Next project: a robot vacuum cleaner that finds its way with lidar, for people with hard floors and short carpet. They buy from us online and never see it in a shop. Plan on 50,000 a year. It travels as a courier parcel, so nothing may crack when the box is dropped, and the top should still look new after a year of wiping. Our floor-care returns are mostly wound-up hair and parts that owners can't change. Emptying it and cleaning the filter and brushes must need no tools, and the battery must come out with a screwdriver.

It can be 360 mm across at most, bristles aside, must go under furniture with 105 mm clear, and must weigh under 3.5 kg. The label will say 14.8 V, 30 W and two hours a charge. I want at least 2,000 Pa from the blower, 0.25 m/s, and room for 0.4 L of dust (0.2 kg when packed). It has to cross 12 mm door strips, stay off the stairs, and touch furniture with no more than 10 N. Somebody will lean on it, so allow 100 N on its highest point. You should be able to talk over it. IEC 60335-2-2, a class 1 laser and UN 38.3 for the battery all apply.

It must work with the dock and charger we already sell: 19 V, 1 A, with a 5.5 x 2.1 mm plug. The dock has an infrared beacon and two contacts 77 mm apart, which press up from below, 8 mm above the floor and 52 mm behind the robot's nose. The maker is an ordinary appliance firm with its own toolroom, presses, moulding and assembly lines. Its suppliers do castings, machined and turned parts, sheet metal, rubber, foam, extrusions, springs, plating, painting, circuit boards, motors and batteries.

---

## What the sofa, the sill and the leaning hand ask

The robot weighs about 3.1 kg, or 3.3 kg with a full bin: 32 N on the floor. About 11 N rests on each wheel, an estimate to be weighed. A hand adds 100 N on the turret, 45 mm ahead of the robot's centre. The wheels stand at y -3 and the caster at y 106, so each wheel then carries 11 + 100 × 61/109/2 = 39 N, and the caster about 55 N.

The body is a disc 320 mm across, so that it can turn on the spot. It is 95 mm high over the turret and 75 mm at the rim.

## Fitting a bin, a roller and two drives into one disc

| Choice | Taken | Alternative | Why it loses |
|---|---|---|---|
| Bin | drawer at the rear | lifted out through the top | its hatch cuts through the top panel and adds a seam where dust spills |
| Wheel drive | motor across the robot, ahead of the tyre | motor and reducer in line, inboard of the wheel | motor and gears need about 50 mm inboard of the tyre; even with the tyre moved out to x 118, the roller's gear case at x 87.7 leaves 30 mm, so the body would grow to about the full 360 mm |
| Blower | in the body, behind the filter | in the bin | the part that owners wash would need electrical contacts |
| Top | 3 mm tempered glass, 441 g | 2.2 mm moulded ABS, about 140 g | it saves 0.3 kg but scratches, and the mass limit has room |

The roller lies between the wheels, above a mouth of 148 x 39 mm. The battery and blower sit ahead of it, under the main board. Two side brushes sweep dirt inward, and a caster carries the nose.

## Wheels that drop but don't lift the roller

Each wheel hangs on an arm that swings down 26 degrees and lowers the axle by 26 mm. On the floor the arm must rest on its upper stop, or the spring would lift the roller off the dirt. The spring is therefore long and soft: 0.8 mm wire, 40 coils, 0.27 N/mm. Stretched from 46 to 78 mm it pulls with 2.4 + 32 × 0.27 = 11 N. Its lever is 40 mm and the wheel's is 57 mm, so it gives about 8 N at the tyre, less than the 11 N of weight. An empty bin leaves the wheel only about 9 N, and traction takes 21/57 of its pull off that: on carpet, 3 × 21/57 = 1 N. Harder pulls then lift the roller, so the spring must be weaker or more weight sit at the rear.

Three spur stages give 4 × 4 × 44/12 = 58.7:1. At 90 rpm the 66 mm tyre runs at 0.31 m/s.

## What each drive needs and has

- **Wheels:** carpet at a fifth of the weight asks 32 × 0.2/2 × 0.033 = 0.11 N m each. The drive is rated at 0.15 N m and limited to 0.6 N m, or 18 N at the tyre, which is more than the tyre can grip. The last gears see 0.6/0.0132 = 45.5 N, and 45.5/(7 × 0.6 × 0.33) = 33 MPa at the tooth root. Their 7 mm face is there for that. A 688 ball bearing carries the axle inside the wheel's hollow.
- **Roller:** 8:1 from a 385 motor gives 1,100 rpm. It is rated at 0.05 N m and limited to 0.13 N m. The load on carpet is to be tested.
- **Side brushes:** 64:1 gives 120 rpm, rated at 0.06 N m and limited to 0.18 N m. Hair is the test.
- **Scanner and blower** come as complete units with their own motors.

The bridges on the main board limit the current, so a jam stalls a motor. The side brushes' last gears and the wheels' middle ones then see the most, about 15/(2.5 × 0.5 × 0.33) = 36 MPa. Moist PA6 yields at about 45 MPa, less when warm, so repeated stalls are to be tested, and the current limit lowered if teeth give.

## The way of the dirt and the air

The roller's 116 tufts reach 1 mm into the floor. They flick dirt back over a flexible blade and up a ramp into the bin. Air passes a foam and a pleated filter before it reaches the blower, then leaves through a foam muffler and the left flank. A rubber flap closes the bin's inlet when the blower stops. The roller's housing is fixed, so on deep carpet it can't rise by itself.

## A turret that takes a hand

The scanner looks out through a slot from 80 to 87 mm high, above the glass. Three legs carry the turret's cover, 1 mm clear of the turning head. Under the deck, four posts stand 44 to 52 mm from the turret's axis, 0.2 mm above their seats. If one post took all 100 N, its 7.4 mm ring with a 4.8 mm bore would see 4 MPa, and the 5 mm boss below the board 6 MPa; PC-ABS yields at about 50 MPa. Bending of the cover, which has only that 1 mm above the head, and of the deck is to be tested; if the cover touches, it must be stiffer or sit higher.

## Touching furniture and finding the dock

The bumper moves back 3.5 mm against two springs of about 0.3 N/mm. They start at 1 N each and end near 2 N, so a slow head-on touch takes 2 to 4 N plus the switches. V-shaped windows on two pegs turn a side knock into backward travel. Behind an infrared window sit the dock receiver and a wall sensor. The charging pads lie where the dock's contacts press.

## Materials and processes at 50,000 a year

At this volume moulds suit nearly every shaped piece. They ask for even walls, draft (0.5 degrees on most uprights) and rounded inside corners.

| Pieces | Material | Process and what it asks |
|---|---|---|
| Chassis, battery door | PC-ABS V0, as they enclose the battery | moulded; four slides for the chassis walls |
| Upper shell, bumper | PC-ABS | moulded; slides for the bumper's window and ends |
| Covers, brush cases, ducts, roller core, housing and guard, wheels, turret, filter holder, bumper strip | ABS | moulded; the roller core is then drilled for its tufts |
| Bin with top and door, bumper window, keys | PC | moulded |
| Wheel arms, roller gear case, their lids | PA6-GF30 | moulded along the shafts |
| Gears; side brush hubs, caster roller | acetal and PA6; PA6 | moulded; the hubs are then drilled for their tufts |
| Caster fork, latches, bearing cap | acetal | moulded; snaps flex |
| Tyres | TPE | moulded over the wheels |
| Guard blade | TPE | extruded, cut to length |
| Seals, muffler; inlet flap | foam; NBR | die cut |
| Charging pads; turret cap | nickel-plated steel; anodised aluminium | stamped |
| Caster stem; guard wires | zinc-plated steel; stainless steel | cold headed; bent |
| Springs | spring steel, stainless steel | coiled |
| Boards | FR4 | etched, reflowed |

Motors, scanner, blower, battery, glass, filter, bearings, switches, sensors and screws are bought.

## Wiring, assembly and care

Leads come made up with plugs and run to sockets round the main board's edge. The battery, scanner, roller and blower leads fit no other sockets. The leads to the wheels have slack for the arms' swing.

Wheel modules, brush drives and caster go into the chassis from below. Roller unit, blower, ducts and board follow from above, then the bumper. The upper shell comes complete with scanner and glass, and is held by eight screws from below. Battery, roller, guard and brushes go in last.

The owner slides out the bin, lifts out the filter, unlatches the guard to free the roller, and pulls off the side brushes. Two screws open the battery door, and the pack unplugs. A wheel module or side brush drive needs the upper shell off, which is a workshop job. That cause of returns stays open: the wheel module's spring, inner screw and plug, and the brush drive's plug, must come within reach from below.

## Check against the brief

The model doesn't yet have the changes that this table asks for: it still has the 20 W blower, the 38.5 Wh pack with the main board at its lower height, and wheel modules and side brush drives that don't come out from below, and it lacks the pulp tray and any added sensors behind the bumper's window.

| Target | Verdict |
|---|---|
| 360 mm across, 105 mm clear | met: 320 and 95 mm, or about 101 mm high with the larger pack |
| Under 3.5 kg | 3.1 kg by estimate, and 0.2 × 60/38.5 − 0.2 = 0.1 kg more with the larger pack; to be weighed |
| 14.8 V, 30 W | voltage met; all drives at rated torque take 2.7 A × 14.8 V = 40 W, so the controller then holds the blower to 10 W of its 20 W; to be tested |
| Two hours | missed at 30 W: 38.5 Wh/30 W = 77 min. Two hours need a mean of 19 W, on low suction. The pack must grow past 2 × 30 = 60 Wh. Four cells of that size, 21.7 mm thick and stacked two high, take 43 mm where the box has 37, so the main board and all above it must rise about 6 mm. Two abreast they also need 43 mm of width where the box has 38.5, and with their connections about 75 mm of length where it has 71, so the box, its door and the posts beside it have to be laid out afresh |
| 2,000 Pa | met by the blower's 2,700 Pa rating, but missed while the controller holds it to half its power: 2,700 × 0.5^(2/3) = 1,700 Pa. Less reaches the mouth. For 2,000 Pa it needs 20 × (2,000/2,700)^1.5 = 13 W, so a blower that does it on 10 W must be found, or the buyer asked for 33 W on the label, which takes a pack of 2 × 33 = 66 Wh |
| 0.25 m/s | met: 0.31 m/s |
| 0.4 L, 0.2 kg of dust | met: about 125 cm² × 52 mm, less 0.1 L for the filter, leaves 0.5 L |
| 12 mm door strips | ramps at the nose; to be tested. The guard is only 6 mm above the floor and the bin 10 mm, so both can drag on the strip. Even with its fork on a square-edged strip, the caster's roller needs 10 × tan 68° = 25 N to climb, more than the tyres can pull; if a run-up doesn't carry it over, it must be larger. While guard or bin drags, the arm springs press each tyre down with only about 8 N; if that doesn't pull the robot across, the tyres need a softer TPE that grips better. The underside can't sit higher, as the dock's contacts reach up only 8 mm and the roller's bearings lie just above the guard |
| Stairs | sensors at nose and both sides, none at the rear, so if it backed up freely it could go over an edge and fall down the stairs on to someone. The controller therefore backs it only along the line that it has just driven forward, and no farther than the smaller of the distances that scanner and wheel encoders measured. Wheels and caster then stay on floor that has just carried them. Switching on, a turn, or a lift that the wheel-drop switches notice sets that distance to zero, and the robot then drives forward or turns on the spot. But a turn swings one wheel backward, ahead of its side sensor. After a lift, or switching on away from the dock, the robot therefore drives 0.13 m forward before it turns, as wheels and caster turn within 0.12 m of the axle's middle; if its way is blocked, it stops and asks to be moved. Only out of the dock may it always back up, by 0.3 m. With its own length that makes 0.62 m, so the leaflet asks for 1 m of level floor before the dock. Sensors and limit are to be tested |
| 10 N touch | met only at a creep. At full speed the robot carries 3.3 × 0.31²/2 = 0.16 J and the springs take up 3 N × 3.5 mm = 0.01 J, so the bumper would hit its stop. The controller therefore slows the robot to 0.05 m/s, or 3.3 × 0.05²/2 = 0.004 J, before all furniture that the scanner sees, which leaves the springs something for the momentum of the motors; to be tested. Missed for what stands below the scanner's slot, and for undersides 84 to 95 mm above the floor, which pass over the scanner's beam and meet the rigid turret: that needs more sensors behind the bumper's window, some of them looking up, and their places between brush motors, screw wells and the bumper's ribs, and their leads, have to be worked out |
| 100 N on top | posts met, at 6 of about 50 MPa; turret cover, deck, arms and caster to be tested |
| Parcel drops | to be tested; the glass is the risk, and a pulp tray, not drawn yet, must cushion it and hold the wheels up |
| Top still new after a year | glass chosen for it; wear to be tested |
| Talking over it | to be tested |
| Care without tools, battery by screwdriver | met: bin, filter, roller and side brushes come out by hand, the battery after two screws |
| Wound-up hair, parts that owners can change | roller ends, brush hubs and caster to be tested with long hair; missed for the wheel modules and side brush drives until they come out from below |
| Dock and charger | socket matches; the pads lie 77 mm apart and 52.5 mm behind the nose, but 8.1 mm up, so the contacts must spring 0.1 mm past their 8 mm or the pads be set lower; docking to be tested |
| IEC 60335-2-2, class 1 laser, UN 38.3 | scanner bought as class 1; the rest to be tested |

Acetal wears and squeaks when it runs on acetal, so acetal and PA6 take turns along each gear train. The side brushes' drives have two gears of one shape that mesh with each other; the lower one is therefore a piece of its own, in PA6. Wear and noise still need a life test.

design.py (build123d, millimetres) builds the pieces and their assembly, and ends with product, the parts list, where each made piece names the folder of its shop programs. Its other words: bodies: what moves as one, the first standing still; joins: how the copies of a body hold; joints: a tree, each at 0 in the pose drawn; stops: copies that meet at the end of a range; couples: gears, screws, belts and cables; followers: pushed along until they touch; rolls: how it runs on the floor; springs: their two ends; cables: drawn only; order: each copy with the way it comes from, and how far; show: about six seconds of the product at work; along: threaded on before the wire is fixed; limbs: a latch, tab or flap that bends as part of its piece; yearly: how many are made in a year; spec: the ratings, loads, sizes and flows of such a product; drives: what moves each axis; tools: tool points with their payload. Part 1 of 4:

FILE: design.py
import functools
import math

from build123d import *


SIDES = (1, -1)  # right, left
DRAFT = 0.5  # on upright walls
WALL, FLANK_WALL, FRONT_WALL = 2.4, 3.2, 2.8  # chassis: floor and inner walls, round walls at their foot
SKIN = 2  # covers, bin and roller housing
COVE, SKIN_COVE, THIN_COVE, RIB_COVE = WALL / 2, SKIN / 2, 0.8, 0.6  # inside corners: between walls of each thickness, and at roots
GEAR_COVE = 0.5  # in the gear cases, where gears and screws' heads leave no more room
GATE_SUNK, SUNK_GATE = 0.5, (1.5, 1.3)  # a gate beside another piece lies in a notch; its width and depth
SHUT_OFF = 3  # the lean of an edge at which the halves of a mould shut on each other
PILOT = {2: 1.6, 2.2: 1.75, 2.6: 2.05, 2.9: 2.3}  # cored holes for the tapping screws
CLEAR = {2: 2.2, 2.2: 2.5, 2.5: 2.8, 2.6: 2.9, 2.9: 3.3}
BOSS_D = {2: 4.6, 2.2: 5, 2.6: 5.8, 2.9: 6.2}
PRESS, MOST_PRESS = 0.008, 0.08  # of moulded holes, as a share of the diameter and in mm; a knurl or a stake backs each fit

# Body
HEIGHT = 95
BODY_R = 157.5
FRONT_R = 145  # the wall behind the bumper
UNDER_Z, BELT_Z, FRONT_TOP = 10, 22, 66.6  # underside, widest line, top of the front wall
FLOOR_Z = UNDER_Z + WALL
DECK_Z, DECK_TOP, RIM_Z = 69, 71.2, 75
DECK_R = 140
CHAMFER_R, CHAMFER_SLOPE = 138, 0.56
TAPE_R, TAPE_T = (128, 135), 0.5  # lets glass and shell expand apart
GLASS_R, GLASS_Z, GLASS_T = 147, DECK_TOP + TAPE_T, 3
GAP_X, GAP_SLANT = 147.5, 24  # the gaps between bumper and flanks
FLANK_END, BUMPER_END = -5.5, -1
SIDE_LOBE = [(146, -8), (146, 36), (138.5, 52), (120, 68)]
NOSE = [(21, 135), (14, 149.7)]
NOSE_RAMP, NOSE_SLOPE = 142.7, 1.1  # lifts the front on to a threshold
RAMP_R, RAMP_SLOPE, RAMP_LIP_R, RAMP_ENDS = 140.5, 1.26, 147, (17, 66)  # does so beside the nose, from the height of the bumper's strip
TOWERS = [(64.5, 114), (114.5, 73), (147.8, -14.3), (113.6, -89.5)]  # screw wells, right side; the rear two joined to the wall or clear of it
TOWER_TOP, TOWER_D, TOWER_BORE = 57, 11.2, 7.6
LEDGE_Z, LEDGE_TOP, COVER_BOSS_TOP = 14.4, 16.6, 22.5  # seats of the covers in the underside
COVER_TOP = UNDER_Z + SKIN
FLOOR_RIBS = [(100.5, 155, -52, -50, 40), (110, 112, -72, -40, 24), (137, 158, -29, -27, 56), (51, 53, 80.5, 95, 40), (51, 53, 125, 140, 27), (22, 53, 93, 95, 40)]
DECK_RIBS = [(52, 73.5, 16, 17.5, 2.5), (72, 73.5, 16, 80, 2.5), (48, 73.5, 79, 80.5, 2.5), (106, 107.5, -80, -44, 7), (106, 138, -60, -58.5, 7), (48, 49.5, 79, 112, 3)]
FRONT_FLOOR = (-60, 60, 12, 125)  # crowded with ribs and posts, whose roots have the small radius
BULKHEADS = [(-15, 72, 16.4, 18.8), (-30, 52, 83.8, 86.2), (46, 48, 17.5, 28)]
POST_D, POST_BORE, POST_GAP, DUCT_POST = 7.4, 4.8, 0.2, (-31, 13.2)  # posts that take a load on the turret to the chassis
HEAD_Z = 12.4  # floor of the covers' counterbores

# Flanks
GRILLE_D, GRILLE_START, GRILLE_STEP, GRILLE_COLUMNS = 2.8, 194.5, 1.85, 11
GRILLE_ROWS = range(36, 62, 5)
SPEAKER_ANGLE, SPEAKER_Z, SPEAKER_SEAT = -17, 55, 153.6
SPEAKER_HOLE, SPEAKER_PITCH = 1.5, 2.8
RECESS = (-84, -61.5, 24.5, 42)  # y and z of the opening for switch and socket
PANEL_X, PANEL_Z = 129, 33.2
ROCKER_Y, JACK_Y = -67.5, -78
ROCKER_CUT = (8.5, 13.7)

# Bumper
BUMPER_CENTRE = (0, 2.5)
BUMPER_R, BUMPER_IN, BAND_R = 158.2, 155.8, 160
BUMPER_Z, BAND_Z, WINDOW_Z = 21.5, (23, 34), (37, 60)
WINDOW_END = 9.5
FLANGE_R, FLANGE_Z = 143.5, (69.2, 71)
STRIP_R = 149.5
STRIP_SCREW_R, STRIP_ANGLES, STRIP_HEAD_Z = 153.2, (4, 42.5, 79, 101, 137.5, 176), 20.2
BUMPER_TRAVEL, BUMPER_FLOAT = 3.5, 3  # backward and to each side
TAB_Z = (66.7, 68.4)  # 0.7 of play between wall and deck
GUIDE_PEG, GUIDE_D = (134.5, 10), 4  # a V-shaped window on each turns a knock from the side into travel backward
NOSE_PEG = (-11, 12)  # about its switch; keeps the bumper on without the shell, and spares the lever
RETURN_X, RETURN_Z, RETURN_SEATS, RETURN_D, RETURN_PEG = 8, 30, (145.8, 157.8), 6, 7.5  # return springs
STRIKER = (0, 10, 8.8, 11.2)  # about its switch, 1 clear of the lever
WALL_VIEW = (10.2, 18, 40, 57)  # y and z of the gap in the rib before the wall sensor
PANE_Y = 41  # seam of the wall sensor's pane

# Microswitches, 12.8 x 6.5 x 5.8 with a hinged lever
SWITCH_T, SWITCH_PITCH, LEVER_HINGE, LEVER_TRAVEL = 5.8, 6.5, (-5.4, 5.3), 12.3
BUMP_SWITCH, DROP_SWITCH = (38, 117, 57, -20), (92, 18.1, 31.3, 0)  # x, y, z and turn

# Infrared sensors: middle, direction of the ear
SENSOR_SIZE, SENSOR_EAR, SENSOR_EAR_Z = (24, 6, 10), 16.5, 8
CLIFF_SENSORS = [((0, 138.8), 0), ((140, 20), -90), ((-140, 20), -90)]
CLIFF_Z = 10.5
LOOK_SENSORS, LOOK_Z = [((0, 138.8), 180), ((140, 20), 90)], 43  # dock receiver and wall sensor

# Turret, scanner and keys
TURRET = (0, 45)
CAP_R, CAP_T, COLLAR_R, COLLAR_NECK = 39.5, 0.6, 52, 75.6
COLLAR_GATE = (TURRET[0], TURRET[1] - COLLAR_R + GATE_SUNK)
SLOT_Z = (80, 87)
LEG_R, LEG_ANGLES, LEG_Z = 38.3, (108, 215, 325), 73
LEG_REACH = 4  # the rear legs are oblong, toward the rear
SCANNER_Z, SCANNER_TOP, SCANNER_BELT_Z = 62, 65, 67
SCANNER_EAR_R, SCANNER_EAR_ANGLES = 44, (40, 140, 240, 300)
SCANNER_REACH, SCANNER_PULLEYS, SCANNER_CORD = 48, (25, 3.5), 1.5
KEY, KEY_SIZE, KEY_PITCH = (0, 112.5), (32, 15), 17
LAMP_Y = 124.5
KEY_BOARD, KEY_BOARD_Z, KEY_POST_X, KEY_SOCKET_X = (-23.5, 23.5, -12, 15), 60.1, 20.5, 12  # about the key
TACT_H, KEY_TRAVEL, KEY_PLAY = 4.3, 0.25, 0.25

# Main board
BOARD_T = 1.6
BOARD, BOARD_Z = (-60, 60, 18, 94), 56.5
BOARD_HOLES = [(-30, 85), (30, 85), (47, 24), (0, 33)]
SOCKETS = {  # side-entry sockets: the edge that they face from, in degrees, their place along it, and their pins
    "speaker": (0, 22.6, 2), "jack": (0, 29.5, 2), "switch": (0, 36.4, 2),
    "right drop": (0, 43.4, 2), "right wheel": (0, 55, 5), "battery": (0, 68.3, 3), "right cliff": (0, 80.6, 4),
    "blower": (180, 29, 4), "left drop": (180, 42.5, 2), "left wheel": (180, 55, 5), "left cliff": (180, 80.6, 3),
    "left brush": (90, -47, 2), "left bump": (90, -38, 2), "dock": (90, -21, 3), "keys": (90, -8, 4),
    "front cliff": (90, 4, 3), "left pad": (90, 14, 2), "right pad": (90, 22, 2), "right bump": (90, 38, 2), "right brush": (90, 47, 2),
    "roller": (270, 38, 2), "scanner": (270, -40, 4),
}
SERIES = {"battery": "VH", "roller": "XH", "blower": "XH", "scanner": "ZH"}  # JST, for 10, 3 and 1 A, so that none of these leads fits another socket; the others are PH, for 2 A
PITCHES = {"ZH": 1.5, "PH": 2, "XH": 2.5, "VH": 3.96}

# Gears
FINE, COARSE = 0.5, 0.6  # modules
PINION_TEETH, WHEEL_TEETH, AXLE_TEETH, IDLER_TEETH, SOCKET_TEETH = 12, 48, 44, 36, 24
SHIFT, BACKLASH = 0.3, 0.1
FACE, FINE_PINION, COARSE_FACE, AXLE_FACE = 2.5, 3.2, 4, 7  # the wheels' last stage bears 33 MPa at the peak torque
PINION_OVER = 0.4  # a coarse pinion is longer than its wheel
PIN_D, PIN_BORE, PIN_BOSS = 2, 2.15, 4.4
WEB_SUNK, WEB_GATE = 0.8, (7, 0)  # a fine wheel's web is thinned, and takes the gate
CASE_WALL, GEAR_ROOM = 1.6, 13
FINE_CENTRES = FINE * (PINION_TEETH + WHEEL_TEETH) / 2
CAN_D, CAN_L, CAN_SCREWS = 24.4, 30.8, 8.5  # motor 370
BIG_CAN_D, BIG_CAN_L, BIG_CAN_SCREWS = 27.7, 37.8, 8  # motor 385

# Drive wheels and their arms; places as (y, z)
TYRE_R, TYRE_W, TYRE_X, TREAD, TREAD_BLOCKS = 33, 17, 103, 1.2, 24
RIM_R = 30.1
TYRE_KEYS, TYRE_KEY_W, TYRE_KEY_H = range(0, 360, 60), 1.6, 0.7
AXLE = (-3, TYRE_R)
PIVOT, PIVOT_D, PIVOT_BOSS, ARM_SLOPE, ARM_SWING = (54, 21), 4, 8, 9, 26
ARM_X, ARM_FLOOR, ARM_EAR_X, ARM_LID_X, ARM_LID_T = 121, 1.8, 131.6, 133, 1.8
SUMP_X = ARM_X - 3  # the case bulges into the wheel for the last stage
BEARING_X, PIVOT_SEAT = SUMP_X - 5, ARM_X - 5
CHEEKS, CHEEK_T = (92.5, 123.1), 3.2
AXLE_HEX, AXLE_ENDS = 6.8, (-11.9, 14.2)
SPRING_X, SPRING_LUG, SPRING_POST, SPRING_PEG, SPRING_D = 127.5, (46, 61), (-29, 61), 3, 8
LID_CUP_D = 7.4  # round the heads of the lid's screws
AXLE_ROOM, STOP_ANGLE = 14.2, 120  # the case round the axle gear, and where it meets its upper stop
HORN, HORN_R = (46, 65), 3  # meets the lower stop
BRACE_R, BRACE_ENDS, BRACE_H, BRACE_WALL = 12.8, (225, 308), 6, 1.5  # a cored brace from the pivot's boss round the motor
CHEEK_SCREW, CHEEK_EAR_Z = (113.5, 61.4), 19  # holds the cover beside the pivot
WHEEL_BAY = [(98.8, 10), (98.8, -40.7), (138.1, -40.7), (138.1, -4), (135.7, -4), (135.7, -38.3), (101.2, -38.3), (101.2, 12.4), (84, 12.4), (79.4, 17), (79.4, 65.4), (119.6, 65.4), (119.6, 67.8), (77, 67.8), (77, 16), (83, 10)]
CABLE_NOTCHES = [(75, 82, 40.5, 45.5, 58.5), (75, 82, 51.5, 58.5, 58.5), (95, 103, 63, 70, 60)]  # in the bays' walls
FLANK_NOTCHES = [(75, 82, 21, 28, 56.5), (87.5, 94.5, 8, 14.5, 56.5)]
WHEEL_OPENING = [(101.5, -38), (121.5, -38), (121.5, -21.1), (135.4, -21.1), (135.4, 36), (101.5, 36)]
WHEEL_COVER = [(76, 65), (76, 50), (80, 24.5), (101.3, 24.5), (101.3, 35), (135.2, 35), (135.2, 51), (124, 65)]
WHEEL_COVER_SCREWS = [(87.5, 60.5), (84, 29)]
WHEEL_COVER_GATE = (WHEEL_COVER[0][0] + GATE_SUNK, 54)
MOTOR_OPENING = [(87.6, 28), (103, 28), (103, 35), (135.4, 35), (135.4, 51), (126, 62.8), (91, 62.8), (91, 56.5), (82.5, 52), (82.5, 35), (87.6, 33)]

# Side brushes
BRUSH, BRUSH_R, BRUSH_POSE = (90, 89), 75, 90
DISH_R, DISH_Z = 13.5, 7.5
BRUSH_ARMS, BRUSH_ARM_Z, BRUSH_ARM_R, TUFT_D, TUFT_SEAT = (0, 120, 240), 4.8, 28, 2.5, 8
BRUSH_KNEE, TUFT_SLOPE = (19, 5.5), 12  # a straight tuft would end 6 below the floor
BRUSH_SQUARE, BRUSH_BUSH, BUSH_Z = 4.6, (6, 8, 4), 11.5
HUB_FLOOR, HUB_TOP, BARB_Z, BARB, FINGER_W = 4.2, UNDER_Z - 0.3, 8.7, 0.5, 2.8  # the brush snaps on to its shaft
BRUSH_COVER = [(56.5, 135), (56.5, 85), (74, 67.5), (135, 67.5), (135, 135)]
BRUSH_COVER_R = 141.8
BRUSH_COVER_GATE = (99, BRUSH_COVER[2][1] + GATE_SUNK)
BRUSH_COVER_SCREWS = [(63, 86), (108, 82.5), (72, 116.5)]
BRUSH_TRAIN_ANGLE, BRUSH_CASE_SCREWS = 140, [(73, 80.3), (61.1, 101.6)]
BRUSH_GEAR_Z, BRUSH_ROOF_Z, BRUSH_MOTOR_Z, BRUSH_EAR_Z = 16.1, 27, 28.8, 18

# Caster and charging pads
CASTER, CASTER_WELL_R, CASTER_ROOF, CASTER_BOSS_TOP = (0, 111.5), 21.5, 25, 36
CASTER_R, CASTER_W, CASTER_TRAIL, FORK_R = 9.5, 20, 5.5, 19.5
CASTER_PIN = (3, 28)
STEM_D, STEM_Z = 4, 20.5
PAD, PAD_SIZE, PAD_T, BEZEL, BEZEL_Z = (38.5, 110), 19.5, 0.4, 27, 8.5
PAD_TAB_W, PAD_TAB_X, PAD_LUG = 4, 10.4, 3
PAD_WINDOW = (PAD[0], PAD[1] - 4)  # its lead is soldered on beforehand, and goes through with its plug

# Battery
DOOR = [(-11, 23), (72.5, 23), (72.5, 66), (61.5, 77), (-11, 77)]
DOOR_SCREWS = [(9.5, 72.5), (57, 72.5)]
DOOR_TABS = (10, 60)
BATTERY_BOX, BATTERY_ROOF = (-5, 66, 29, 67.5), 50.5
BATTERY_SIZE, BATTERY_Z = (70, 37, 37), 13.4
BATTERY_PAD_T = 2
PLUG_BOX, PLUG_ROOF, PLUG, PLUG_SIZE = (15, 51.5, 66, 76.6), 38, (36.5, 73), (9.6, 5.6)  # with the pack lifted out, finger and thumb reach its plug
LOOP_BOX = (PLUG_BOX[0], 27.5, *PLUG_BOX[2:])  # for the slack of the pack's lead

# Roller, its housing and its guard
ROLLER, ROLLER_R, CORE_R, CORE_X, CORE_BORE = (-19, 19.5), 20.5, 9.5, 68, 11.2
ROLLER_VEE, ROW_ANGLES, TUFT_PITCH = 25, (30, 150, 210, 330), 4.3
ROW_HOLE_D, ROW_HOLE_DEPTH = 1.8, 3
CHAMBER_R, CHAMBER_X, HOUSING_END, HOUSING_REAR = 21.5, (-75.5, 74), 76, -61.05
HOUSING_TOP = ROLLER[1] + CHAMBER_R + SKIN
ROLLER_SQUARE, SOCKET_D, SOCKET_X = 6, 11, 72.5
SOCKET_BEARING, STUB_BEARING, SOCKET_BEARING_X = (12, 18, 4), (4, 9, 4), 77  # 6701 and 684
END_CAP, END_CAP_X = 21, -73
HOUSING_SCREWS, HAT_Z = [(-40, 11), (25, 11), (-94.5, -55), (94.5, -55)], 19
DRIVE_LUGS, DRIVE_FLOOR, DRIVE_LID_X = [(ROLLER[0] - 26.5, 20), (ROLLER[0] + 26.5, 20)], 2, 85.7
SOCKET_GEAR_X = DRIVE_LID_X - COARSE_FACE - 0.3
DRIVE_ANGLES = (90, 75, 8)  # from the roller to the idler, the compound gear and the motor
GUARD, GUARD_Z = (-90, 90, -61.5, 5.5), 6
GUARD_FLOOR = GUARD_Z + SKIN
MOUTH, LIP_TOP = (-74, 74, -40.6, -1.5), -41.8  # its rear edge carries on the blade's slope
WIRE_X, WIRE_D, WIRE_Y = 21.5, 1.2, (-38.5, 0)
WIRE_Z, WIRE_TOP, WIRE_BEND = 4.6, 9.9, 1.4
BLADE_Y, BLADE_T, BLADE_L = -44, 2, 146
BLADE_FOOT = [(0.7, 11.9), (1.6, 10.5), (1.6, UNDER_Z + 0.05), (0.98, UNDER_Z + 0.05), (0.98, GUARD_Z - 0.05)]  # barbed
BLADE_LIP = [(-1.6, GUARD_Z - 0.05), (-1.6, 5.1), (1.8, 4.9), (7.7, 0.15), (8.4, 0.9), (3.6, GUARD_Z - 0.05)]
BLADE = [(BLADE_Y + y, z) for y, z in [*[(-y, z) for y, z in BLADE_FOOT], *BLADE_LIP, *BLADE_FOOT[::-1]]]
LATCH_X, LATCH_W, LATCH_PEG = 35.5, 17, (12, -50)
LATCH_T, LATCH_LEG, LATCH_BARB, STAKE_D, STAKE_H = 1.4, 1.5, 1.9, 2.4, 0.8
GUARD_TAB_X, CATCH_Z, LATCH_CROWN = 50, 14, 22.5

# Air way
THROAT_X = 47.3
INLET = (-45, 45, 28, 40)  # x and z
OUTLET = (-65.5, -21.5, 57, 66)
FAN, FAN_R, FAN_Z, FAN_EYE = (-43.5, 47), 29, (13.5, 40.5), 26
FAN_EAR_R, FAN_EAR_ANGLES, FAN_EAR_Z = 34, (60, 115, 318), 22
FAN_MOUTH = (FAN[0] - FAN_R + 1.5, FAN[0] - 11.5, 26, FAN_Z[1] - 1.5)  # x and z
FAN_MOUTH_Y = FAN[1] - FAN_R + 1
GROMMET, GROMMET_LIP = (4.8, 6.4, 9.5), 2  # bore, groove and outside
DUCT_W, DUCT_Z, DUCT_WALL, DUCT_ROOF = 51, 43.5, 1.5, 54.5
DUCT_SCREWS = [(-43.5, 80.5), (-74, -52)]
SEAL, SEAL_T, PORT_SEAL_T = (-70, 50, INLET[2] - 3.5, DECK_Z + 0.2), 3, 5  # each foam seal is squeezed by a quarter to a third
EXHAUST_Y, EXHAUST_END, EXHAUST_SCREW = FAN_MOUTH_Y - 2, -102, (-49, 13.5)
EXHAUST_SIDE, EXHAUST_OUTLET = FAN[0] - DUCT_W / 2 - 0.6, (-61.9, -41.2)
EXHAUST_RISE = [(9, FAN_MOUTH[2]), (-7, DUCT_Z + DUCT_WALL)]  # its floor climbs over the roller's housing
MUFFLER_X, MUFFLER_T = -127, 6

# Bin
BAY = [(97.5, -65), (97.5, -112), (101, -114.5), (108.5, -108.5), (125, -125), (125, -170)]
BIN_R, BIN_FRONT, BIN_LOWER_X, BIN_STEP, BIN_TOP = 157, -68.5, 93.5, 22.1, 66.6
BIN_LIP = BAY[0][1] - 1.9  # its floor reaches on under the port's seal
BIN_SCREW, BIN_TOWER_TOP, BIN_GATE, BIN_GATE_D = (38, -143), 60, (0, -93), 4
FILTER_POCKET, FILTER_SEAT, PREFILTER_T, FILTER_T = (-70, 32, -116.5, -76.5), 45, 3, 9
HOLDER_WALL, HOLDER_CATCH_Z, HOLDER_SEAT, HOLDER_LIP = 1.6, 53.5, BIN_TOP + SKIN - 1, 64.3
HOLDER_CATCH_W = 8.4  # at its root
FILTER_TAPE, FILTER_GAP = 1.5, 1.05  # foam edges of the filter and of its holder, and the gap that they fill
LATCH_WELL_X, LATCH_WELL_Y, LATCH_SHELF, LATCH_FOOT = 19.6, -134, 24, 36
LATCH_SPRING, LATCH_SPRING_D, LATCH_STEP, LATCH_TRAVEL = (0, -145), 7, 51, 3
LATCH_GATE_Y = -148  # a groove in the well clears the mark of the latch's gate
HOOK = (-8, 8, -141.5, -137)
BIN_DOOR_T, BIN_OPENING = 2.8, (-87, 87, 15.6, 44.5)  # the door in its front, by which it is emptied
BIN_HINGE, BIN_HINGE_R, BIN_PIN = (BIN_FRONT - 1.9, 50.5), 1.8, (1.5, 10)
BIN_DOOR_X, BIN_CATCH_Z, BIN_CATCH_ROOT, BIN_CATCH_T = BAY[0][0] - 0.8 - SKIN, (24.6, 30), 41.5, 2.4
BIN_FRAME = BIN_FRONT - BIN_DOOR_T - FILTER_GAP
FILTER_TOP = FILTER_SEAT + PREFILTER_T + FILTER_T
FLAP, FLAP_T = (INLET[0] - 2, INLET[1] + 2, INLET[2] - 2, INLET[3] + 3.5), 0.5

DOOR_GATE = (0, (BIN_OPENING[2] + FLAP[2]) / 2)  # x and z of the pad that takes the sprue, inside the bin

# Springs
RETURN_WIRE, ARM_WIRE, LATCH_WIRE = 0.45, 0.8, 0.6
RETURN_L = RETURN_SEATS[1] - RETURN_SEATS[0]
SPRING_L = SPRING_LUG[0] - SPRING_POST[0] - SPRING_PEG
LATCH_SPRING_L = LATCH_STEP - LATCH_SHELF


def polar(r, angle, centre=(0, 0)):
    return (centre[0] + r * math.cos(math.radians(angle)), centre[1] + r * math.sin(math.radians(angle)))


def both(points):
    return [(side * x, y) for side in SIDES for x, y in points]


def on_switch(switch, at):
    """Where a point given about a switch on the right lies."""
    x, y, _, turn = switch
    return polar(at[1], turn + 90, polar(at[0], turn, (x, y)))


def lean(height, draft=DRAFT):
    """How far a drafted wall leans over that height."""
    return height * math.tan(math.radians(draft))


def tight(d):
    """The hole that grips a pin of that size."""
    return d - min(PRESS * d, MOST_PRESS)


def swung(point, angle):
    """Where a point of the wheel arm goes when the arm drops by that angle."""
    y, z = point[0] - PIVOT[0], point[1] - PIVOT[1]
    return polar(math.hypot(y, z), math.degrees(math.atan2(z, y)) + angle, PIVOT)


SECOND_GEAR = polar(COARSE * (PINION_TEETH + AXLE_TEETH) / 2, ARM_SLOPE, AXLE)
FIRST_GEAR = polar(FINE_CENTRES, ARM_SLOPE, SECOND_GEAR)
WHEEL_MOTOR = polar(FINE_CENTRES, ARM_SLOPE, FIRST_GEAR)
WHEEL_MOTOR_SCREWS = [polar(CAN_SCREWS, ARM_SLOPE + a, WHEEL_MOTOR) for a in (90, -90)]
ARM_PINS = [(FIRST_GEAR, 12), (SECOND_GEAR, 18)]
ARM_SCREWS = [polar(17, ARM_SLOPE + 90, SECOND_GEAR), polar(17, ARM_SLOPE - 90, SECOND_GEAR), polar(16.5, ARM_SLOPE + 65, FIRST_GEAR)]
UP_STOP = polar(AXLE_ROOM + CASE_WALL, STOP_ANGLE, AXLE)
DOWN_STOP = swung(HORN, ARM_SWING)
HEEL = swung((PIVOT[0] - 8, COVER_TOP), -ARM_SWING - 1)  # keeps the arm while the upper shell is off
TUFT_ROOT = (BRUSH_ARM_R, BRUSH_KNEE[1] - (BRUSH_ARM_R - BRUSH_KNEE[0]) * math.tan(math.radians(TUFT_SLOPE)))
BRUSH_MOTOR = polar(FINE_CENTRES, BRUSH_TRAIN_ANGLE, BRUSH)
BRUSH_MOTOR_SCREWS = [polar(CAN_SCREWS, BRUSH_TRAIN_ANGLE + a, BRUSH_MOTOR) for a in (90, -90)]
IDLER = polar(COARSE * (SOCKET_TEETH + IDLER_TEETH) / 2, DRIVE_ANGLES[0], ROLLER)
ROLLER_GEAR = polar(COARSE * (PINION_TEETH + IDLER_TEETH) / 2, DRIVE_ANGLES[1], IDLER)
ROLLER_MOTOR = polar(FINE_CENTRES, DRIVE_ANGLES[2], ROLLER_GEAR)
ROLLER_MOTOR_SCREWS = [polar(BIG_CAN_SCREWS, DRIVE_ANGLES[2] + a, ROLLER_MOTOR) for a in (90, -90)]
DRIVE_SCREWS = [polar(16.5, 150, ROLLER_GEAR), polar(20.5, -20, IDLER), polar(15.5, 200, IDLER)]
SCANNER_MOTOR = (TURRET[0], TURRET[1] - SCANNER_REACH)
SCANNER_EARS = [polar(SCANNER_EAR_R, a, TURRET) for a in SCANNER_EAR_ANGLES]
LEGS = [polar(LEG_R, a, TURRET) for a in LEG_ANGLES]
FAN_EARS = [polar(FAN_EAR_R, a, FAN) for a in FAN_EAR_ANGLES]
STRIP_SCREWS = [polar(STRIP_SCREW_R, a, BUMPER_CENTRE) for a in STRIP_ANGLES]
KEY_POSTS = [(KEY[0] + side * KEY_POST_X, KEY[1]) for side in SIDES]
SWITCH_SCREWS = [(*on_switch(switch, (SWITCH_PITCH / 2, 0)), switch[2]) for switch in (BUMP_SWITCH, DROP_SWITCH)]
NOSE_POST = on_switch(BUMP_SWITCH, NOSE_PEG)
CLIFF_EARS = [polar(SENSOR_EAR, a, at) for at, a in CLIFF_SENSORS]
LOOK_EARS = [polar(SENSOR_EAR, a, at) for at, a in LOOK_SENSORS]
BAY_Y = BAY[0][1]
ALONG_X = Plane.YZ  # sketches in (y, z)
REARWARD = Plane.XZ  # sketches in (x, z), heights are -y


# Sketches and features that many pieces share


def rect(x0, x1, y0, y1, r=0):
    with BuildSketch() as sketch:
        with Locations(((x0 + x1) / 2, (y0 + y1) / 2)):
            RectangleRounded(abs(x1 - x0), abs(y1 - y0), r) if r else Rectangle(abs(x1 - x0), abs(y1 - y0))
    return sketch.sketch


def oblongs(places, length, width, angle=0):
    with BuildSketch() as sketch:
        with Locations(*places):
            Rectangle(length, width, rotation=angle)
    return sketch.sketch


def discs(places, d):
    with BuildSketch() as sketch:
        with Locations(*places):
            Circle(d / 2)
    return sketch.sketch


def disc(d, at=(0, 0)):
    return discs([at], d)


def hexagon(flats):
    with BuildSketch() as sketch:
        RegularPolygon(flats / 2, 6, major_radius=False)
    return sketch.sketch


def poly(points, r=0):
    area = sum(a[0] * b[1] - b[0] * a[1] for a, b in zip(points, [*points[1:], points[0]]))
    with BuildSketch() as sketch:
        Polygon(*(points if area > 0 else points[::-1]), align=None)
        if r:
            fillet(sketch.vertices(), r)
    return sketch.sketch


def about_switch(switch, outline):
    """An outline drawn about a switch on the right, with its mirror image."""
    x, y, _, turn = switch
    return paired(Pos(x, y) * Rot(0, 0, turn) * outline)


def symmetric(half):
    return poly([*half, *[(-x, y) for x, y in half[::-1]]])


def paired(outline):
    """An outline on the right with its mirror image on the left."""
    with BuildSketch() as sketch:
        add(outline)
        mirror(about=Plane.YZ)
    return sketch.sketch


def stadium(a, b, width):
    with BuildSketch() as sketch:
        SlotCenterPoint(((a[0] + b[0]) / 2, (a[1] + b[1]) / 2), b, width)
    return sketch.sketch


def grown(outline, amount):
    with BuildSketch() as sketch:
        add(outline)
        offset(amount=amount, kind=Kind.INTERSECTION)
    return sketch.sketch


def wrap(circles, more=0):
    """The line of a band stretched round circles (centre, radius), listed anticlockwise."""
    runs = []
    for (a, ra), (b, rb) in zip(circles, [*circles[1:], circles[0]]):
        out = math.degrees(math.atan2(b[1] - a[1], b[0] - a[0]) - math.acos((ra - rb) / math.dist(a, b)))
        runs.append((polar(ra + more, out, a), polar(rb + more, out, b), out))
    with BuildLine() as line:
        for (centre, r), before, run in zip(circles, [runs[-1], *runs], runs):
            ThreePointArc(before[1], polar(r + more, before[2] + (run[2] - before[2]) % 360 / 2, centre), run[0])
            Line(run[0], run[1])
    return line.wire()


def wrapped(circles, more=0):
    with BuildSketch() as sketch:
        make_face(wrap(circles, more).edges())
    return sketch.sketch


def prism(outline, z0, z1, draft=DRAFT, plane=Plane.XY):
    """An outline extruded from z0 to z1, narrowing toward z1 by the draft."""
    base, solids = plane.offset(z0), []
    for face in outline.faces():
        solid = Solid.extrude(base * face, base.z_dir * (z1 - z0))
        walls = [wall for wall in solid.faces() if abs(wall.normal_at().dot(base.z_dir)) < 0.5]
        solids.append(solid.draft(walls, base, draft if z1 > z0 else -draft) if draft else solid)
    return solids[0] if len(solids) == 1 else Compound(solids)


def pad(outline, z0, z1, draft=DRAFT, plane=Plane.XY):
    add(prism(outline, z0, z1, draft, plane))


def pocket(outline, z0, z1, draft=DRAFT, plane=Plane.XY):
    add(prism(outline, z0, z1, draft, plane), mode=Mode.SUBTRACT)


def holes(places, d, z0, z1, plane=Plane.XY):
    pocket(discs(places, d), z0, z1, 0, plane)


def pilots(places, screw, z0, z1, plane=Plane.XY):
    """Cored holes for tapping screws that enter at z0."""
    pocket(discs(places, PILOT[screw]), z0, z1, DRAFT, plane)


def bosses(places, screw, root, top, depth, plane=Plane.XY):
    """Bosses for tapping screws that enter at their tops."""
    pad(discs(places, BOSS_D[screw]), top, root, -DRAFT, plane)
    pilots(places, screw, top, top + math.copysign(depth, root - top), plane)


def turned(profile, centre=(0, 0), start=0, sweep=360):
    """A section of (radius, z) points revolved about an upright axis."""
    section = Plane((*centre, 0), x_dir=(*polar(1, start), 0), z_dir=(*polar(1, start - 90), 0)) * poly(profile).face()
    return Solid.revolve(section, sweep, Axis((*centre, 0), (0, 0, 1)))


def lead_in(d, z, way, centre=(0, 0), size=0.4):
    """A chamfer at the mouth of a bore that runs from z the given way."""
    add(turned([(0, z), (d / 2 + size, z), (d / 2 - 0.1, z + way * (size + 0.1)), (0, z + way * (size + 0.1))], centre), mode=Mode.SUBTRACT)


def gate_notch(at, angle, parting, way):
    """A scallop for a gate at that place, in an edge that faces that way, from the parting face up or down."""
    return prism(disc(4, polar(2, angle, at)), parting, parting + way * SUNK_GATE[1], SHUT_OFF)


def stakes(d, z, mouth, centre, over=0.5):
    """Three lugs, pushed with a hot tool from the mouth of a seat over the ring that ends at z."""
    for a in (30, 150, 270):
        pad(oblongs([polar(d / 2 + 0.5 - over, a, centre)], 1, 2, a), z, z + 0.5, 0)
        pocket(oblongs([polar(d / 2 + 0.9, a, centre)], 0.8, 2, a), mouth - 0.3, mouth, 0)


def coves(r, longer=0, where=lambda at: True):
    """Rounds the sharp inside corners of the piece in hand: those over a length whose middle lies in the given place."""
    sides = {}
    for face in faces():
        for edge in face.edges():
            if edge.length > longer and where(edge @ 0.5):
                sides.setdefault(edge, []).append((face.normal_at(edge @ 0.5), edge % 0.5))
    inside = lambda a, b: a[0].get_angle(b[0]) > 58 and a[0].cross(b[0]).dot(a[1]) < 0
    fillet([edge for edge, met in sides.items() if len(met) == 2 and inside(*met)], r)


def at_level(at, *heights):
    return any(abs(at.Z - z) < 0.01 for z in heights)


def lies_over(at, *plans):
    return any(x0 < at.X < x1 and y0 < at.Y < y1 for x0, x1, y0, y1 in plans)


def mirrored(piece, about):
    with BuildPart() as twin:
        add(piece)
        mirror(about=about, mode=Mode.REPLACE)
    return twin.part


def gear(module, teeth, shift):
    """Involute spur teeth of 20 degrees, the first on +x."""
    pitch = module * teeth / 2
    base, tip, root = pitch * math.cos(math.radians(20)), pitch + module * (1 + shift), pitch - module * (1.25 - shift)
    involute = lambda r: math.tan(math.acos(min(base / r, 1))) - math.acos(min(base / r, 1))
    thickness = module * (math.pi / 2 + 2 * shift * math.tan(math.radians(20))) - BACKLASH / 2
    half = lambda r: math.degrees(thickness / 2 / pitch + involute(pitch) - involute(r))
    radii = (root, (max(root, base) + tip) / 2, tip)
    edges = []
    for k in range(teeth):
        rising, falling = ([polar(r, 360 * k / teeth + way * half(r)) for r in radii] for way in (-1, 1))
        edges += [Edge.make_three_point_arc(*rising), Edge.make_line(rising[2], falling[2]), Edge.make_three_point_arc(*falling[::-1])]
        edges.append(Edge.make_line(falling[0], polar(root, 360 * (k + 1) / teeth - half(root))))
    return Face(Wire(edges))


# Chassis


def behind_gap(y):
    """All that lies behind a slanted face of the gaps beside the bumper."""
    at = lambda x: (x, y - (x - GAP_X) * math.tan(math.radians(GAP_SLANT)))
    return symmetric([at(135), at(170), (170, -170)])


def chassis_outline(inset=0):
    with BuildSketch() as outline:
        add(disc(2 * (BODY_R - inset * FLANK_WALL / WALL)) & behind_gap(FLANK_END - 1.1 * inset))
        Circle(FRONT_R - inset * FRONT_WALL / WALL)
        add([grown(symmetric(lobe), -inset) for lobe in ([(SIDE_LOBE[0][0], -20), *SIDE_LOBE[1:]], NOSE)])
        add(grown(symmetric(BAY), inset), mode=Mode.SUBTRACT)
    return outline.sketch


def rear_chamfer(lift=0, more=0):
    """The ring that the chamfer takes off the rear half's underside."""
    z = lambda r: UNDER_Z + lift + (r - CHAMFER_R) * CHAMFER_SLOPE
    return turned([(125, z(125)), (170, z(125)), (170, z(170))], start=182.2 - more, sweep=175.6 + 2 * more)


def nose_ramp(lift=0):
    z = lambda y: UNDER_Z + lift + (y - NOSE_RAMP) * NOSE_SLOPE
    return prism(poly([(138, z(138)), (152, z(138)), (152, z(152))]), -40, 40, 0, ALONG_X)


def ramp_plans(more=0):
    x, y = RAMP_ENDS
    return paired(rect(x - more, 160, y - more, 160))


def front_ramp(lift=0, more=0):
    """What the ramp takes off the underside on each side of the nose."""
    z = lambda r: UNDER_Z + lift + (r - RAMP_R) * RAMP_SLOPE
    return turned([(134, z(134)), (149, z(134)), (149, z(149))], start=10, sweep=160) & prism(ramp_plans(more), 0, BELT_Z + 10, 1)


def muffler_gap():
    return rect(MUFFLER_X + 0.2, MUFFLER_X + MUFFLER_T - 0.2, -64, -46)


def stop_plans():
    """The ribs behind the wheel arms, as upright blocks."""
    return prism(paired(rect(SPRING_X - 1.9, SPRING_X + 1.9, -40, AXLE[0] - 1)), UNDER_Z + 1, SPRING_POST[1] - 0.6)


def stop_edge():
    """Their front edge as (y, z): up from the wheel's opening, and along the face that the arm's case meets."""
    foot = (WHEEL_OPENING[2][1], UNDER_Z)
    on_stop = lambda y: (y, UP_STOP[1] + (y - UP_STOP[0]) * math.tan(math.radians(STOP_ANGLE - 90)))
    return [foot, on_stop(foot[0] + lean(on_stop(foot[0])[1] + 1 - UNDER_Z, SHUT_OFF)), on_stop(0)]


def cheek_ears():
    return paired(rect(CHEEK_SCREW[0] - 6, CHEEK_SCREW[0] + 6, CHEEK_SCREW[1] - 2.8, CHEEK_SCREW[1] + 5))


def brush_cover_outline(more=0):
    return grown(poly(BRUSH_COVER), more) & disc(2 * (BRUSH_COVER_R + more))


def brush_case_outline(more=0):
    return stadium(BRUSH, BRUSH_MOTOR, 2 * (GEAR_ROOM + more))


def sensor_outlines(sensors, more):
    return Sketch() + [oblongs([at], SENSOR_SIZE[0] + more, SENSOR_SIZE[1] + more, angle) for at, angle in sensors]


def chassis_side_cores():
    """The openings in the chassis' walls, by the way that they face."""
    grille = [(polar(BODY_R, GRILLE_START + k * GRILLE_STEP)[1], z) for k in range(GRILLE_COLUMNS) for z in GRILLE_ROWS]
    middle = polar(BODY_R - 1, SPEAKER_ANGLE)[1]
    speaker = [(middle + SPEAKER_PITCH * (i + j / 2), SPEAKER_Z + SPEAKER_PITCH * j * math.sqrt(3) / 2) for i in range(-3, 4) for j in range(-3, 4) if abs(i + j) <= 3]
    pins = lambda places, d, side: [prism(disc(d, (y, z)), side * (math.sqrt(BODY_R**2 - y**2) - 6), side * 165, 0, ALONG_X) for y, z in places]
    springs = both([(RETURN_X, RETURN_Z)])
    look = lambda u: rect(u - 10, u + 10, LOOK_Z + 1, LOOK_Z + 9)
    return {
        "-X": pins(grille, GRILLE_D, -1),
        "+X": [
            *pins(speaker, SPEAKER_HOLE, 1),
            prism(rect(*RECESS, 1), 165, PANEL_X + 0.6, DRAFT, ALONG_X),
            prism(oblongs([(ROCKER_Y, PANEL_Z)], *ROCKER_CUT) + disc(8.2, (JACK_Y, PANEL_Z)), PANEL_X - 3, PANEL_X + 2, 0, ALONG_X),
            prism(look(LOOK_SENSORS[1][0][1]), 165, 143.3, DRAFT, ALONG_X),
        ],
        "+Y": [prism(look(0), -165, -144, DRAFT, REARWARD), prism(discs(springs, RETURN_D + 1.4), -165, -RETURN_SEATS[0], DRAFT, REARWARD) - prism(discs(springs, RETURN_D - 1), -RETURN_SEATS[0], -RETURN_SEATS[0] - RETURN_PEG, DRAFT, REARWARD)],
        "-Y": [prism(opening, 75, 61, 1, REARWARD) for opening in (rect(*INLET, 2), rect(*OUTLET, 2))]
        + [prism(oblongs(both([(LATCH_X, CATCH_Z + 2)]), 11, 4), 61, 75, -1, REARWARD)],
    }


def web(at, width):
    """Ties a boss to the wall beside it."""
    return stadium(at, (1.1 * at[0], 1.1 * at[1]), width)


def cover_seats(more):
    return Sketch() + [paired(grown(poly(WHEEL_COVER), more)), paired(brush_cover_outline(more)), grown(poly(DOOR), more)]


def roomy(at):
    """Whether a corner of the chassis' tub has room for a full radius: the tyres, the exhaust duct and the covers' seats leave none."""
    x, y, low = abs(at.X), at.Y, at.Z < LEDGE_TOP
    by_tyre = low and WHEEL_OPENING[0][0] - 0.5 < x < WHEEL_OPENING[3][0] + 0.5 and y > WHEEL_OPENING[0][1] - 0.5
    by_duct = abs(at.X - EXHAUST_END - 2.3) < 0.4 and BAY_Y < y < EXHAUST_OUTLET[1] + 1
    front = FRONT_FLOOR[2] if low or not FRONT_FLOOR[1] < x < ARM_X else WHEEL_COVER[0][1] + 2
    return BAY[1][1] + 2 < y < front and not (by_tyre or by_duct)

def make_chassis():
    within = prism(chassis_outline(1), FLOOR_Z, DECK_Z, 0) - rear_chamfer(1) - nose_ramp(1) - front_ramp(1)
    with BuildPart() as chassis:
        pad(chassis_outline(), BELT_Z, UNDER_Z, 1)
        pad(chassis_outline(), BELT_Z, DECK_Z)
        pad(disc(2 * RAMP_LIP_R) & ramp_plans(1) - paired(web(TOWERS[1], 9)), BELT_Z, UNDER_Z, 1)
        add([rear_chamfer(), nose_ramp()], mode=Mode.SUBTRACT)
        add(prism(chassis_outline(WALL), FLOOR_Z, DECK_Z + 1, -DRAFT) - rear_chamfer(2.7, 1) - nose_ramp(2.8) - front_ramp(3.6, 2), mode=Mode.SUBTRACT)
        pocket(rect(-170, 170, FLANK_END + 1.2, 170), FRONT_TOP, DECK_Z, 0)

        # Ribs
        for x0, x1, y0, y1, top in FLOOR_RIBS:
            add(prism(paired(rect(x0, x1, y0, y1)), FLOOR_Z, top) & within)
        pad(Sketch() + [rect(*wall) for wall in BULKHEADS], FLOOR_Z, BATTERY_ROOF)

        # The exhaust's room behind the left wheel: a wall at each end
        x0, x1, y0, y1, top = FLOOR_RIBS[2]
        add(prism(rect(-x1, -x0, y0 - 0.2, y1 + 0.2), FLOOR_Z, DECK_Z - 0.2) & within)
        pad(rect(EXHAUST_END + 0.3, EXHAUST_END + 2.3, BAY_Y, EXHAUST_OUTLET[1] + 2.5) + rect(EXHAUST_END + 0.3, -BAY[0][0] - 1, BAY_Y - 1, BAY_Y + 1.5), FLOOR_Z, DUCT_Z)

        # Bays that keep the wheels' dirt from the electrics; notches in their walls guide the leads
        add(prism(paired(poly(WHEEL_BAY)), FLOOR_Z, DECK_Z - 0.2) & within)
        coves(COVE, longer=14, where=roomy)
        coves(RIB_COVE, longer=14, where=lambda at: lies_over(at, FRONT_FLOOR) and not at_level(at, BELT_Z))
        for *outline, z in CABLE_NOTCHES:
            pocket(paired(rect(*outline)), z, DECK_Z, -1)
        for *outline, z in FLANK_NOTCHES:
            pocket(rect(*outline), z, DECK_Z, -1)
        pocket(muffler_gap(), FLOOR_Z, DECK_Z, -DRAFT)  # a gap in the rib for the muffler
        pad(paired(rect(BIN_LOWER_X + 0.5, BAY[0][0] + 1, -108, BAY_Y + 1)), BELT_Z - SKIN, BELT_Z, 0)  # the bin's rails

        # Seats of the wheel covers, brush covers and battery door
        pad(cover_seats(2.3) & chassis_outline(1), FLOOR_Z, LEDGE_TOP, 1)
        pad(grown(rect(*BATTERY_BOX), 2.2), LEDGE_TOP, BATTERY_ROOF + 2.2)
        pad(grown(rect(*PLUG_BOX), 2), LEDGE_TOP, PLUG_ROOF + 1.6)
        pad(grown(rect(*LOOP_BOX), 1.8), LEDGE_TOP, BATTERY_ROOF + 2.2)
        pad(disc(2 * (CASTER_WELL_R + 2.2), CASTER), FLOOR_Z, CASTER_ROOF + 2.2)
        pad(disc(9, CASTER), CASTER_ROOF + 2.2, CASTER_BOSS_TOP)
        add(prism(discs(both(TOWERS), TOWER_D), FLOOR_Z, TOWER_TOP) - rear_chamfer(1))
        x, y = TOWERS[2]
        add(prism(paired(web(TOWERS[1], 7) + rect(TOWERS[1][0] - 5, TOWERS[1][0] + 5, 66.5, TOWERS[1][1]) + rect(x - 3, 160, y - 3.5, 0)), FLOOR_Z, TOWER_TOP) & within)
        pad(discs(both(WHEEL_COVER_SCREWS + BRUSH_COVER_SCREWS) + DOOR_SCREWS, BOSS_D[2.6]), LEDGE_TOP, COVER_BOSS_TOP)
        crowded = lambda at: math.dist((abs(at.X), at.Y), TOWERS[0]) < TOWER_D or abs(at.X) > WHEEL_BAY[9][0] - 1 and at.Y < WHEEL_BAY[10][1] + 1
        coves(RIB_COVE, longer=14, where=lambda at: at_level(at, FLOOR_Z, LEDGE_TOP, CASTER_ROOF + 2.2) and at.Y > DOOR[0][1] and not crowded(at))
        add(front_ramp(), mode=Mode.SUBTRACT)
        bosses(BOARD_HOLES[2:3], 2.2, LEDGE_TOP, BOARD_Z, 8)
        pocket(cover_seats(0.3), UNDER_Z, LEDGE_Z, 1)
        pilots(both(WHEEL_COVER_SCREWS + BRUSH_COVER_SCREWS) + DOOR_SCREWS, 2.6, LEDGE_Z, COVER_BOSS_TOP - 1.2)
        pocket(rect(*BATTERY_BOX), LEDGE_Z, BATTERY_ROOF)
        pocket(disc(2 * CASTER_WELL_R, CASTER), UNDER_Z, CASTER_ROOF, 1)
        pocket(rect(*PLUG_BOX), LEDGE_Z, PLUG_ROOF)
        pocket(rect(*LOOP_BOX), LEDGE_Z, BATTERY_ROOF)
        coves(SKIN_COVE, longer=8, where=lambda at: at_level(at, CASTER_ROOF) or lies_over(at, BATTERY_BOX, PLUG_BOX) and LEDGE_TOP < at.Z < BATTERY_ROOF + 1)
        pocket(discs(both(TOWERS), TOWER_BORE), UNDER_Z, TOWER_TOP - SKIN)
        holes(both(TOWERS), CLEAR[2.9], TOWER_TOP - SKIN, TOWER_TOP)
        holes([CASTER], STEM_D + 0.2, CASTER_ROOF, CASTER_BOSS_TOP)
        lead_in(STEM_D + 0.2, CASTER_ROOF, 1, CASTER)
        pocket(oblongs([PLUG], PLUG_SIZE[0] + 0.2, PLUG_SIZE[1] + 0.2), PLUG_ROOF - SKIN_COVE, PLUG_ROOF + 1.6, 0)
        pocket(oblongs([(x, DOOR[0][1] - 1.2) for x in DOOR_TABS], 9, 3.6), FLOOR_Z, LEDGE_TOP, -1)

        # Openings for the wheels, brush drives, roller and cliff sensors
        through = [paired(poly(WHEEL_OPENING) + poly(MOTOR_OPENING)), paired(brush_case_outline(CASE_WALL + 0.4) + [stadium(at, BRUSH_MOTOR, 7) for at in BRUSH_CASE_SCREWS])]
        pocket(Sketch() + through, LEDGE_TOP + RIB_COVE, LEDGE_Z, 0)
        pocket(paired(poly(WHEEL_OPENING)), LEDGE_Z, UNDER_Z, -1)
        pocket(grown(rect(*GUARD), 0.3) + sensor_outlines(CLIFF_SENSORS, 0.4), UNDER_Z, FLOOR_Z + COVE, 0)

        # A rib behind each arm anchors its spring and takes the robot's weight off its case; an ear holds the cover beside the pivot
        hook = SPRING_POST[0] + SPRING_PEG / 2 - 0.1
        rib = poly([(-45, UNDER_Z), *stop_edge(), (0, 53.5), (hook + 0.1, 53.5), (hook, DECK_Z), (-45, DECK_Z)])
        add(prism(rib, -140, 140, 0, ALONG_X) & stop_plans())
        coves(SKIN_COVE, longer=14, where=lambda at: abs(abs(at.X) - SPRING_X) < 2 and WHEEL_OPENING[0][1] - 1 < at.Y < WHEEL_OPENING[2][1] and at.Z < SPRING_POST[1] - 10)
        pad(discs(both([(SPRING_X, SPRING_POST[0])]), SPRING_PEG - 0.2), SPRING_POST[1] - 0.6, DECK_Z - 0.4)
        pad(cheek_ears(), LEDGE_TOP, CHEEK_EAR_Z + SKIN)
        pocket(oblongs(both([(CHEEK_SCREW[0], CHEEK_SCREW[1] - 0.4)]), 13, 8), LEDGE_Z, CHEEK_EAR_Z)
        holes(both([CHEEK_SCREW]), CLEAR[2.2], CHEEK_EAR_Z, CHEEK_EAR_Z + SKIN)

        # Ramp from the roller to the bin, hollow for the guard's latches
        ramp = poly([(-44.5, FLOOR_Z), (-52, INLET[2] - 2), (-64, INLET[2] - 0.1), (-64, FLOOR_Z)])
        under = poly([(-46.8, FLOOR_Z), (-53.3, INLET[2] - 3.8), (-64, INLET[2] - 2.1), (-64, FLOOR_Z)])
        add(prism(ramp, -50, 50, 0, ALONG_X) & prism(rect(0.3 - THROAT_X, THROAT_X - 0.3, -66, -40), FLOOR_Z, INLET[2]))
        add(prism(under, -50, 50, 0, ALONG_X) & prism(rect(2.1 - THROAT_X, THROAT_X - 2.1, GUARD[2] - 0.3, -40), FLOOR_Z, INLET[2]), mode=Mode.SUBTRACT)
        coves(SKIN_COVE, longer=THROAT_X, where=lambda at: abs(at.X) < 1 and at.Y < 0 and BELT_Z < at.Z < INLET[2] - 1)

        # Charging pads' bezels, and the openings for their tabs and leads
        pad(paired(rect(PAD[0] - BEZEL / 2, PAD[0] + BEZEL / 2, PAD[1] - BEZEL / 2, PAD[1] + BEZEL / 2, 4)), UNDER_Z, BEZEL_Z, 30)
        pocket(oblongs(both([(PAD[0] + way * (PAD_TAB_X - 0.3), PAD[1]) for way in SIDES]), 1.4, PAD_TAB_W + 0.4) + oblongs(both([PAD_WINDOW]), 7, 5.5), BEZEL_Z - 1, FLOOR_Z, -1)

        # Posts
        bosses(BOARD_HOLES[:2], 2.2, FLOOR_Z, BOARD_Z, 8)
        bosses(BOARD_HOLES[3:], 2.2, BATTERY_ROOF + 2.2, BOARD_Z, 7)
        bosses(DUCT_SCREWS[:1], 2.6, FLOOR_Z, DUCT_Z, 12)
        bosses([DUCT_POST], 2.6, FLOOR_Z, DUCT_Z, 12)
        bosses([EXHAUST_SCREW], 2.6, FLOOR_Z, FAN_MOUTH[2] - DUCT_WALL, 9)
        pad(discs(FAN_EARS, GROMMET[1]), FAN_EAR_Z - GROMMET_LIP, FLOOR_Z, -DRAFT)
        pad(discs(FAN_EARS, GROMMET[0]), FAN_EAR_Z - GROMMET_LIP, FAN_EAR_Z + SKIN + GROMMET_LIP)  # the screws seat on these, and leave the grommets soft
        pilots(FAN_EARS, 2.2, FAN_EAR_Z + SKIN + GROMMET_LIP, FLOOR_Z + 3)
        bosses(HOUSING_SCREWS, 2.6, FLOOR_Z, HAT_Z, 7)
        for ears, top in ((CLIFF_EARS, CLIFF_Z + SENSOR_EAR_Z), (LOOK_EARS, LOOK_Z + SENSOR_EAR_Z)):
            add(prism(Sketch() + [web(at, BOSS_D[2.2]) for at in ears], FLOOR_Z, top) & within)
            pilots(ears, 2.2, top, top - 6)
        for switch, (x, y, z) in zip((BUMP_SWITCH, DROP_SWITCH), SWITCH_SCREWS):
            pad(about_switch(switch, rect(-SWITCH_PITCH / 2 - 1.5, SWITCH_PITCH / 2, -1.2, 1.2)), z, FLOOR_Z, -DRAFT)
            bosses(both([(x, y)]), 2, FLOOR_Z, z, 5.5)
            pad(about_switch(switch, disc(1.95, (-SWITCH_PITCH / 2, 0))), z, z + 3, 0)
        coves(RIB_COVE, longer=14, where=lambda at: at_level(at, FLOOR_Z) and lies_over(at, FRONT_FLOOR))

        # The bumper's posts, and the seats and pegs of its springs
        add(prism(paired(web(NOSE_POST, 1.6) + disc(GUIDE_D, NOSE_POST)), FRONT_TOP, FLOOR_Z, -DRAFT) & within)
        coves(RIB_COVE, longer=30, where=lambda at: at.Y > FRONT_FLOOR[3] and at.Z > RETURN_Z)
        pad(discs(both([NOSE_POST]), GUIDE_D), FRONT_TOP, DECK_Z - 0.3, 0)
        add(prism(paired(rect(RETURN_X - 4.6, RETURN_X + 4.6, RETURN_SEATS[0] - 1.6, 150)), FLOOR_Z, RETURN_Z + 5.2) & within)
        pad(discs(both([(RETURN_X, RETURN_Z)]), RETURN_D - 1), -RETURN_SEATS[0], -RETURN_SEATS[0] - RETURN_PEG, DRAFT, REARWARD)

        # Right flank: the panel for switch and socket, and the speaker's seat
        inside = disc(2 * BODY_R - 2)
        panel = (rect(PANEL_X - SKIN, PANEL_X, -95, RECESS[1] + 2.5) + rect(PANEL_X - 1, 150, RECESS[1] + 0.5, RECESS[1] + 2.5)) & inside
        add(prism(panel, FLOOR_Z, RECESS[3] + 3) - rear_chamfer(1))
        seat = oblongs([polar(SPEAKER_SEAT + 2, SPEAKER_ANGLE)], 4, 22, SPEAKER_ANGLE) & inside
        add(prism(seat, FLOOR_Z, SPEAKER_Z + 11) - rear_chamfer(1))
        add(prism(oblongs([polar(SPEAKER_SEAT - 1.5, SPEAKER_ANGLE)], 5, 2, SPEAKER_ANGLE), FLOOR_Z, SPEAKER_Z - 10.1) - rear_chamfer(1))
        for cores in chassis_side_cores().values():
            add(cores, mode=Mode.SUBTRACT)
    return chassis.part


def cover_plate(outline, screws):
    """A flush cover of the underside: plate, rim and counterbored screw seats."""
    pad(outline, LEDGE_Z, UNDER_Z, 1)
    pocket(grown(outline, -1.5) - discs(screws, 8.4), COVER_TOP, LEDGE_Z, 0)
    pocket(discs(screws, 5.6), HEAD_Z, UNDER_Z - 3, -1)
    holes(screws, CLEAR[2.6], HEAD_Z, LEDGE_Z)


def make_battery_door():
    with BuildPart() as door:
        cover_plate(poly(DOOR, 3), DOOR_SCREWS)
        pocket(rect(-5, 67, 29.5, 66, 2), UNDER_Z, UNDER_Z + 0.3, 0)  # the rating label's field
        pad(oblongs([(x, DOOR[0][1] - 0.7) for x in DOOR_TABS], 8, 3.4), FLOOR_Z + 0.1, LEDGE_Z, 0)
    return door.part


def make_battery():
    length, width, height = BATTERY_SIZE
    with BuildPart() as pack:
        pad(rect(-width / 2, width / 2, 0, height, 9), -length / 2, length / 2, 0, ALONG_X)
        fillet(edges().filter_by(Axis.X, reverse=True), 1)
    return pack.part


def make_battery_pad():
    with BuildPart() as foam:
        pad(rect(-30, 30, -12, 12, 2), 0, BATTERY_PAD_T, 0)
    return foam.part


def make_battery_connector():
    """Socket and plug, mated; z = 0 is the face of the wall that it snaps into."""
    length, width = PLUG_SIZE
    with BuildPart() as connector:
        pad(oblongs([(0, 0)], length, width), -15, 6, 0)
        pad(oblongs([(0, 0)], length + 3, width), 0, 1.2, 0)
        pad(paired(poly([(length / 2 - 0.5, -1.7), (length / 2 + 0.6, -1.7), (length / 2 - 0.5, -7)])), -1.5, 1.5, 0, REARWARD)  # snap ears
    return connector.part


def make_charging_pad(folded=True):
    """Its two tabs pass through the floor and are folded outward."""
    bend, top = PAD_T, FLOOR_Z - BEZEL_Z + PAD_T
    inner, outer = PAD_TAB_X - PAD_T / 2, PAD_TAB_X + PAD_T / 2
    with BuildPart() as contact:
        with BuildSketch(REARWARD):
            Polygon((0, 0), (outer, 0), (outer, top + PAD_LUG), (inner, top + PAD_LUG), (inner, PAD_T), (0, PAD_T), align=None)
            for corner, r in (((outer, 0), bend + PAD_T), ((inner, PAD_T), bend)):
                fillet(vertices().sort_by_distance((*corner, 0))[0], r)
            if folded:
                add(rect(0, 20, top, 20), mode=Mode.SUBTRACT)
                add(rect(inner, inner + PAD_LUG, top, top + PAD_T))
            mirror(about=Plane.YZ)
        extrude(amount=PAD_TAB_W / 2, both=True)
        pad(rect(0.5 - PAD_SIZE / 2, PAD_SIZE / 2 - 0.5, -PAD_SIZE / 2, PAD_SIZE / 2, 2), 0, PAD_T, 0)
    return contact.part


# Upper shell, glass, turret and keys


def key_outline(more=0):
    reach = (KEY_SIZE[0] - KEY_SIZE[1]) / 2
    return stadium((KEY[0] - reach, KEY[1]), (KEY[0] + reach, KEY[1]), KEY_SIZE[1] + 2 * more)


def rim_ends():
    return prism(behind_gap(FLANK_END - lean(DECK_Z - BELT_Z)), DECK_Z, RIM_Z + 1, SHUT_OFF)
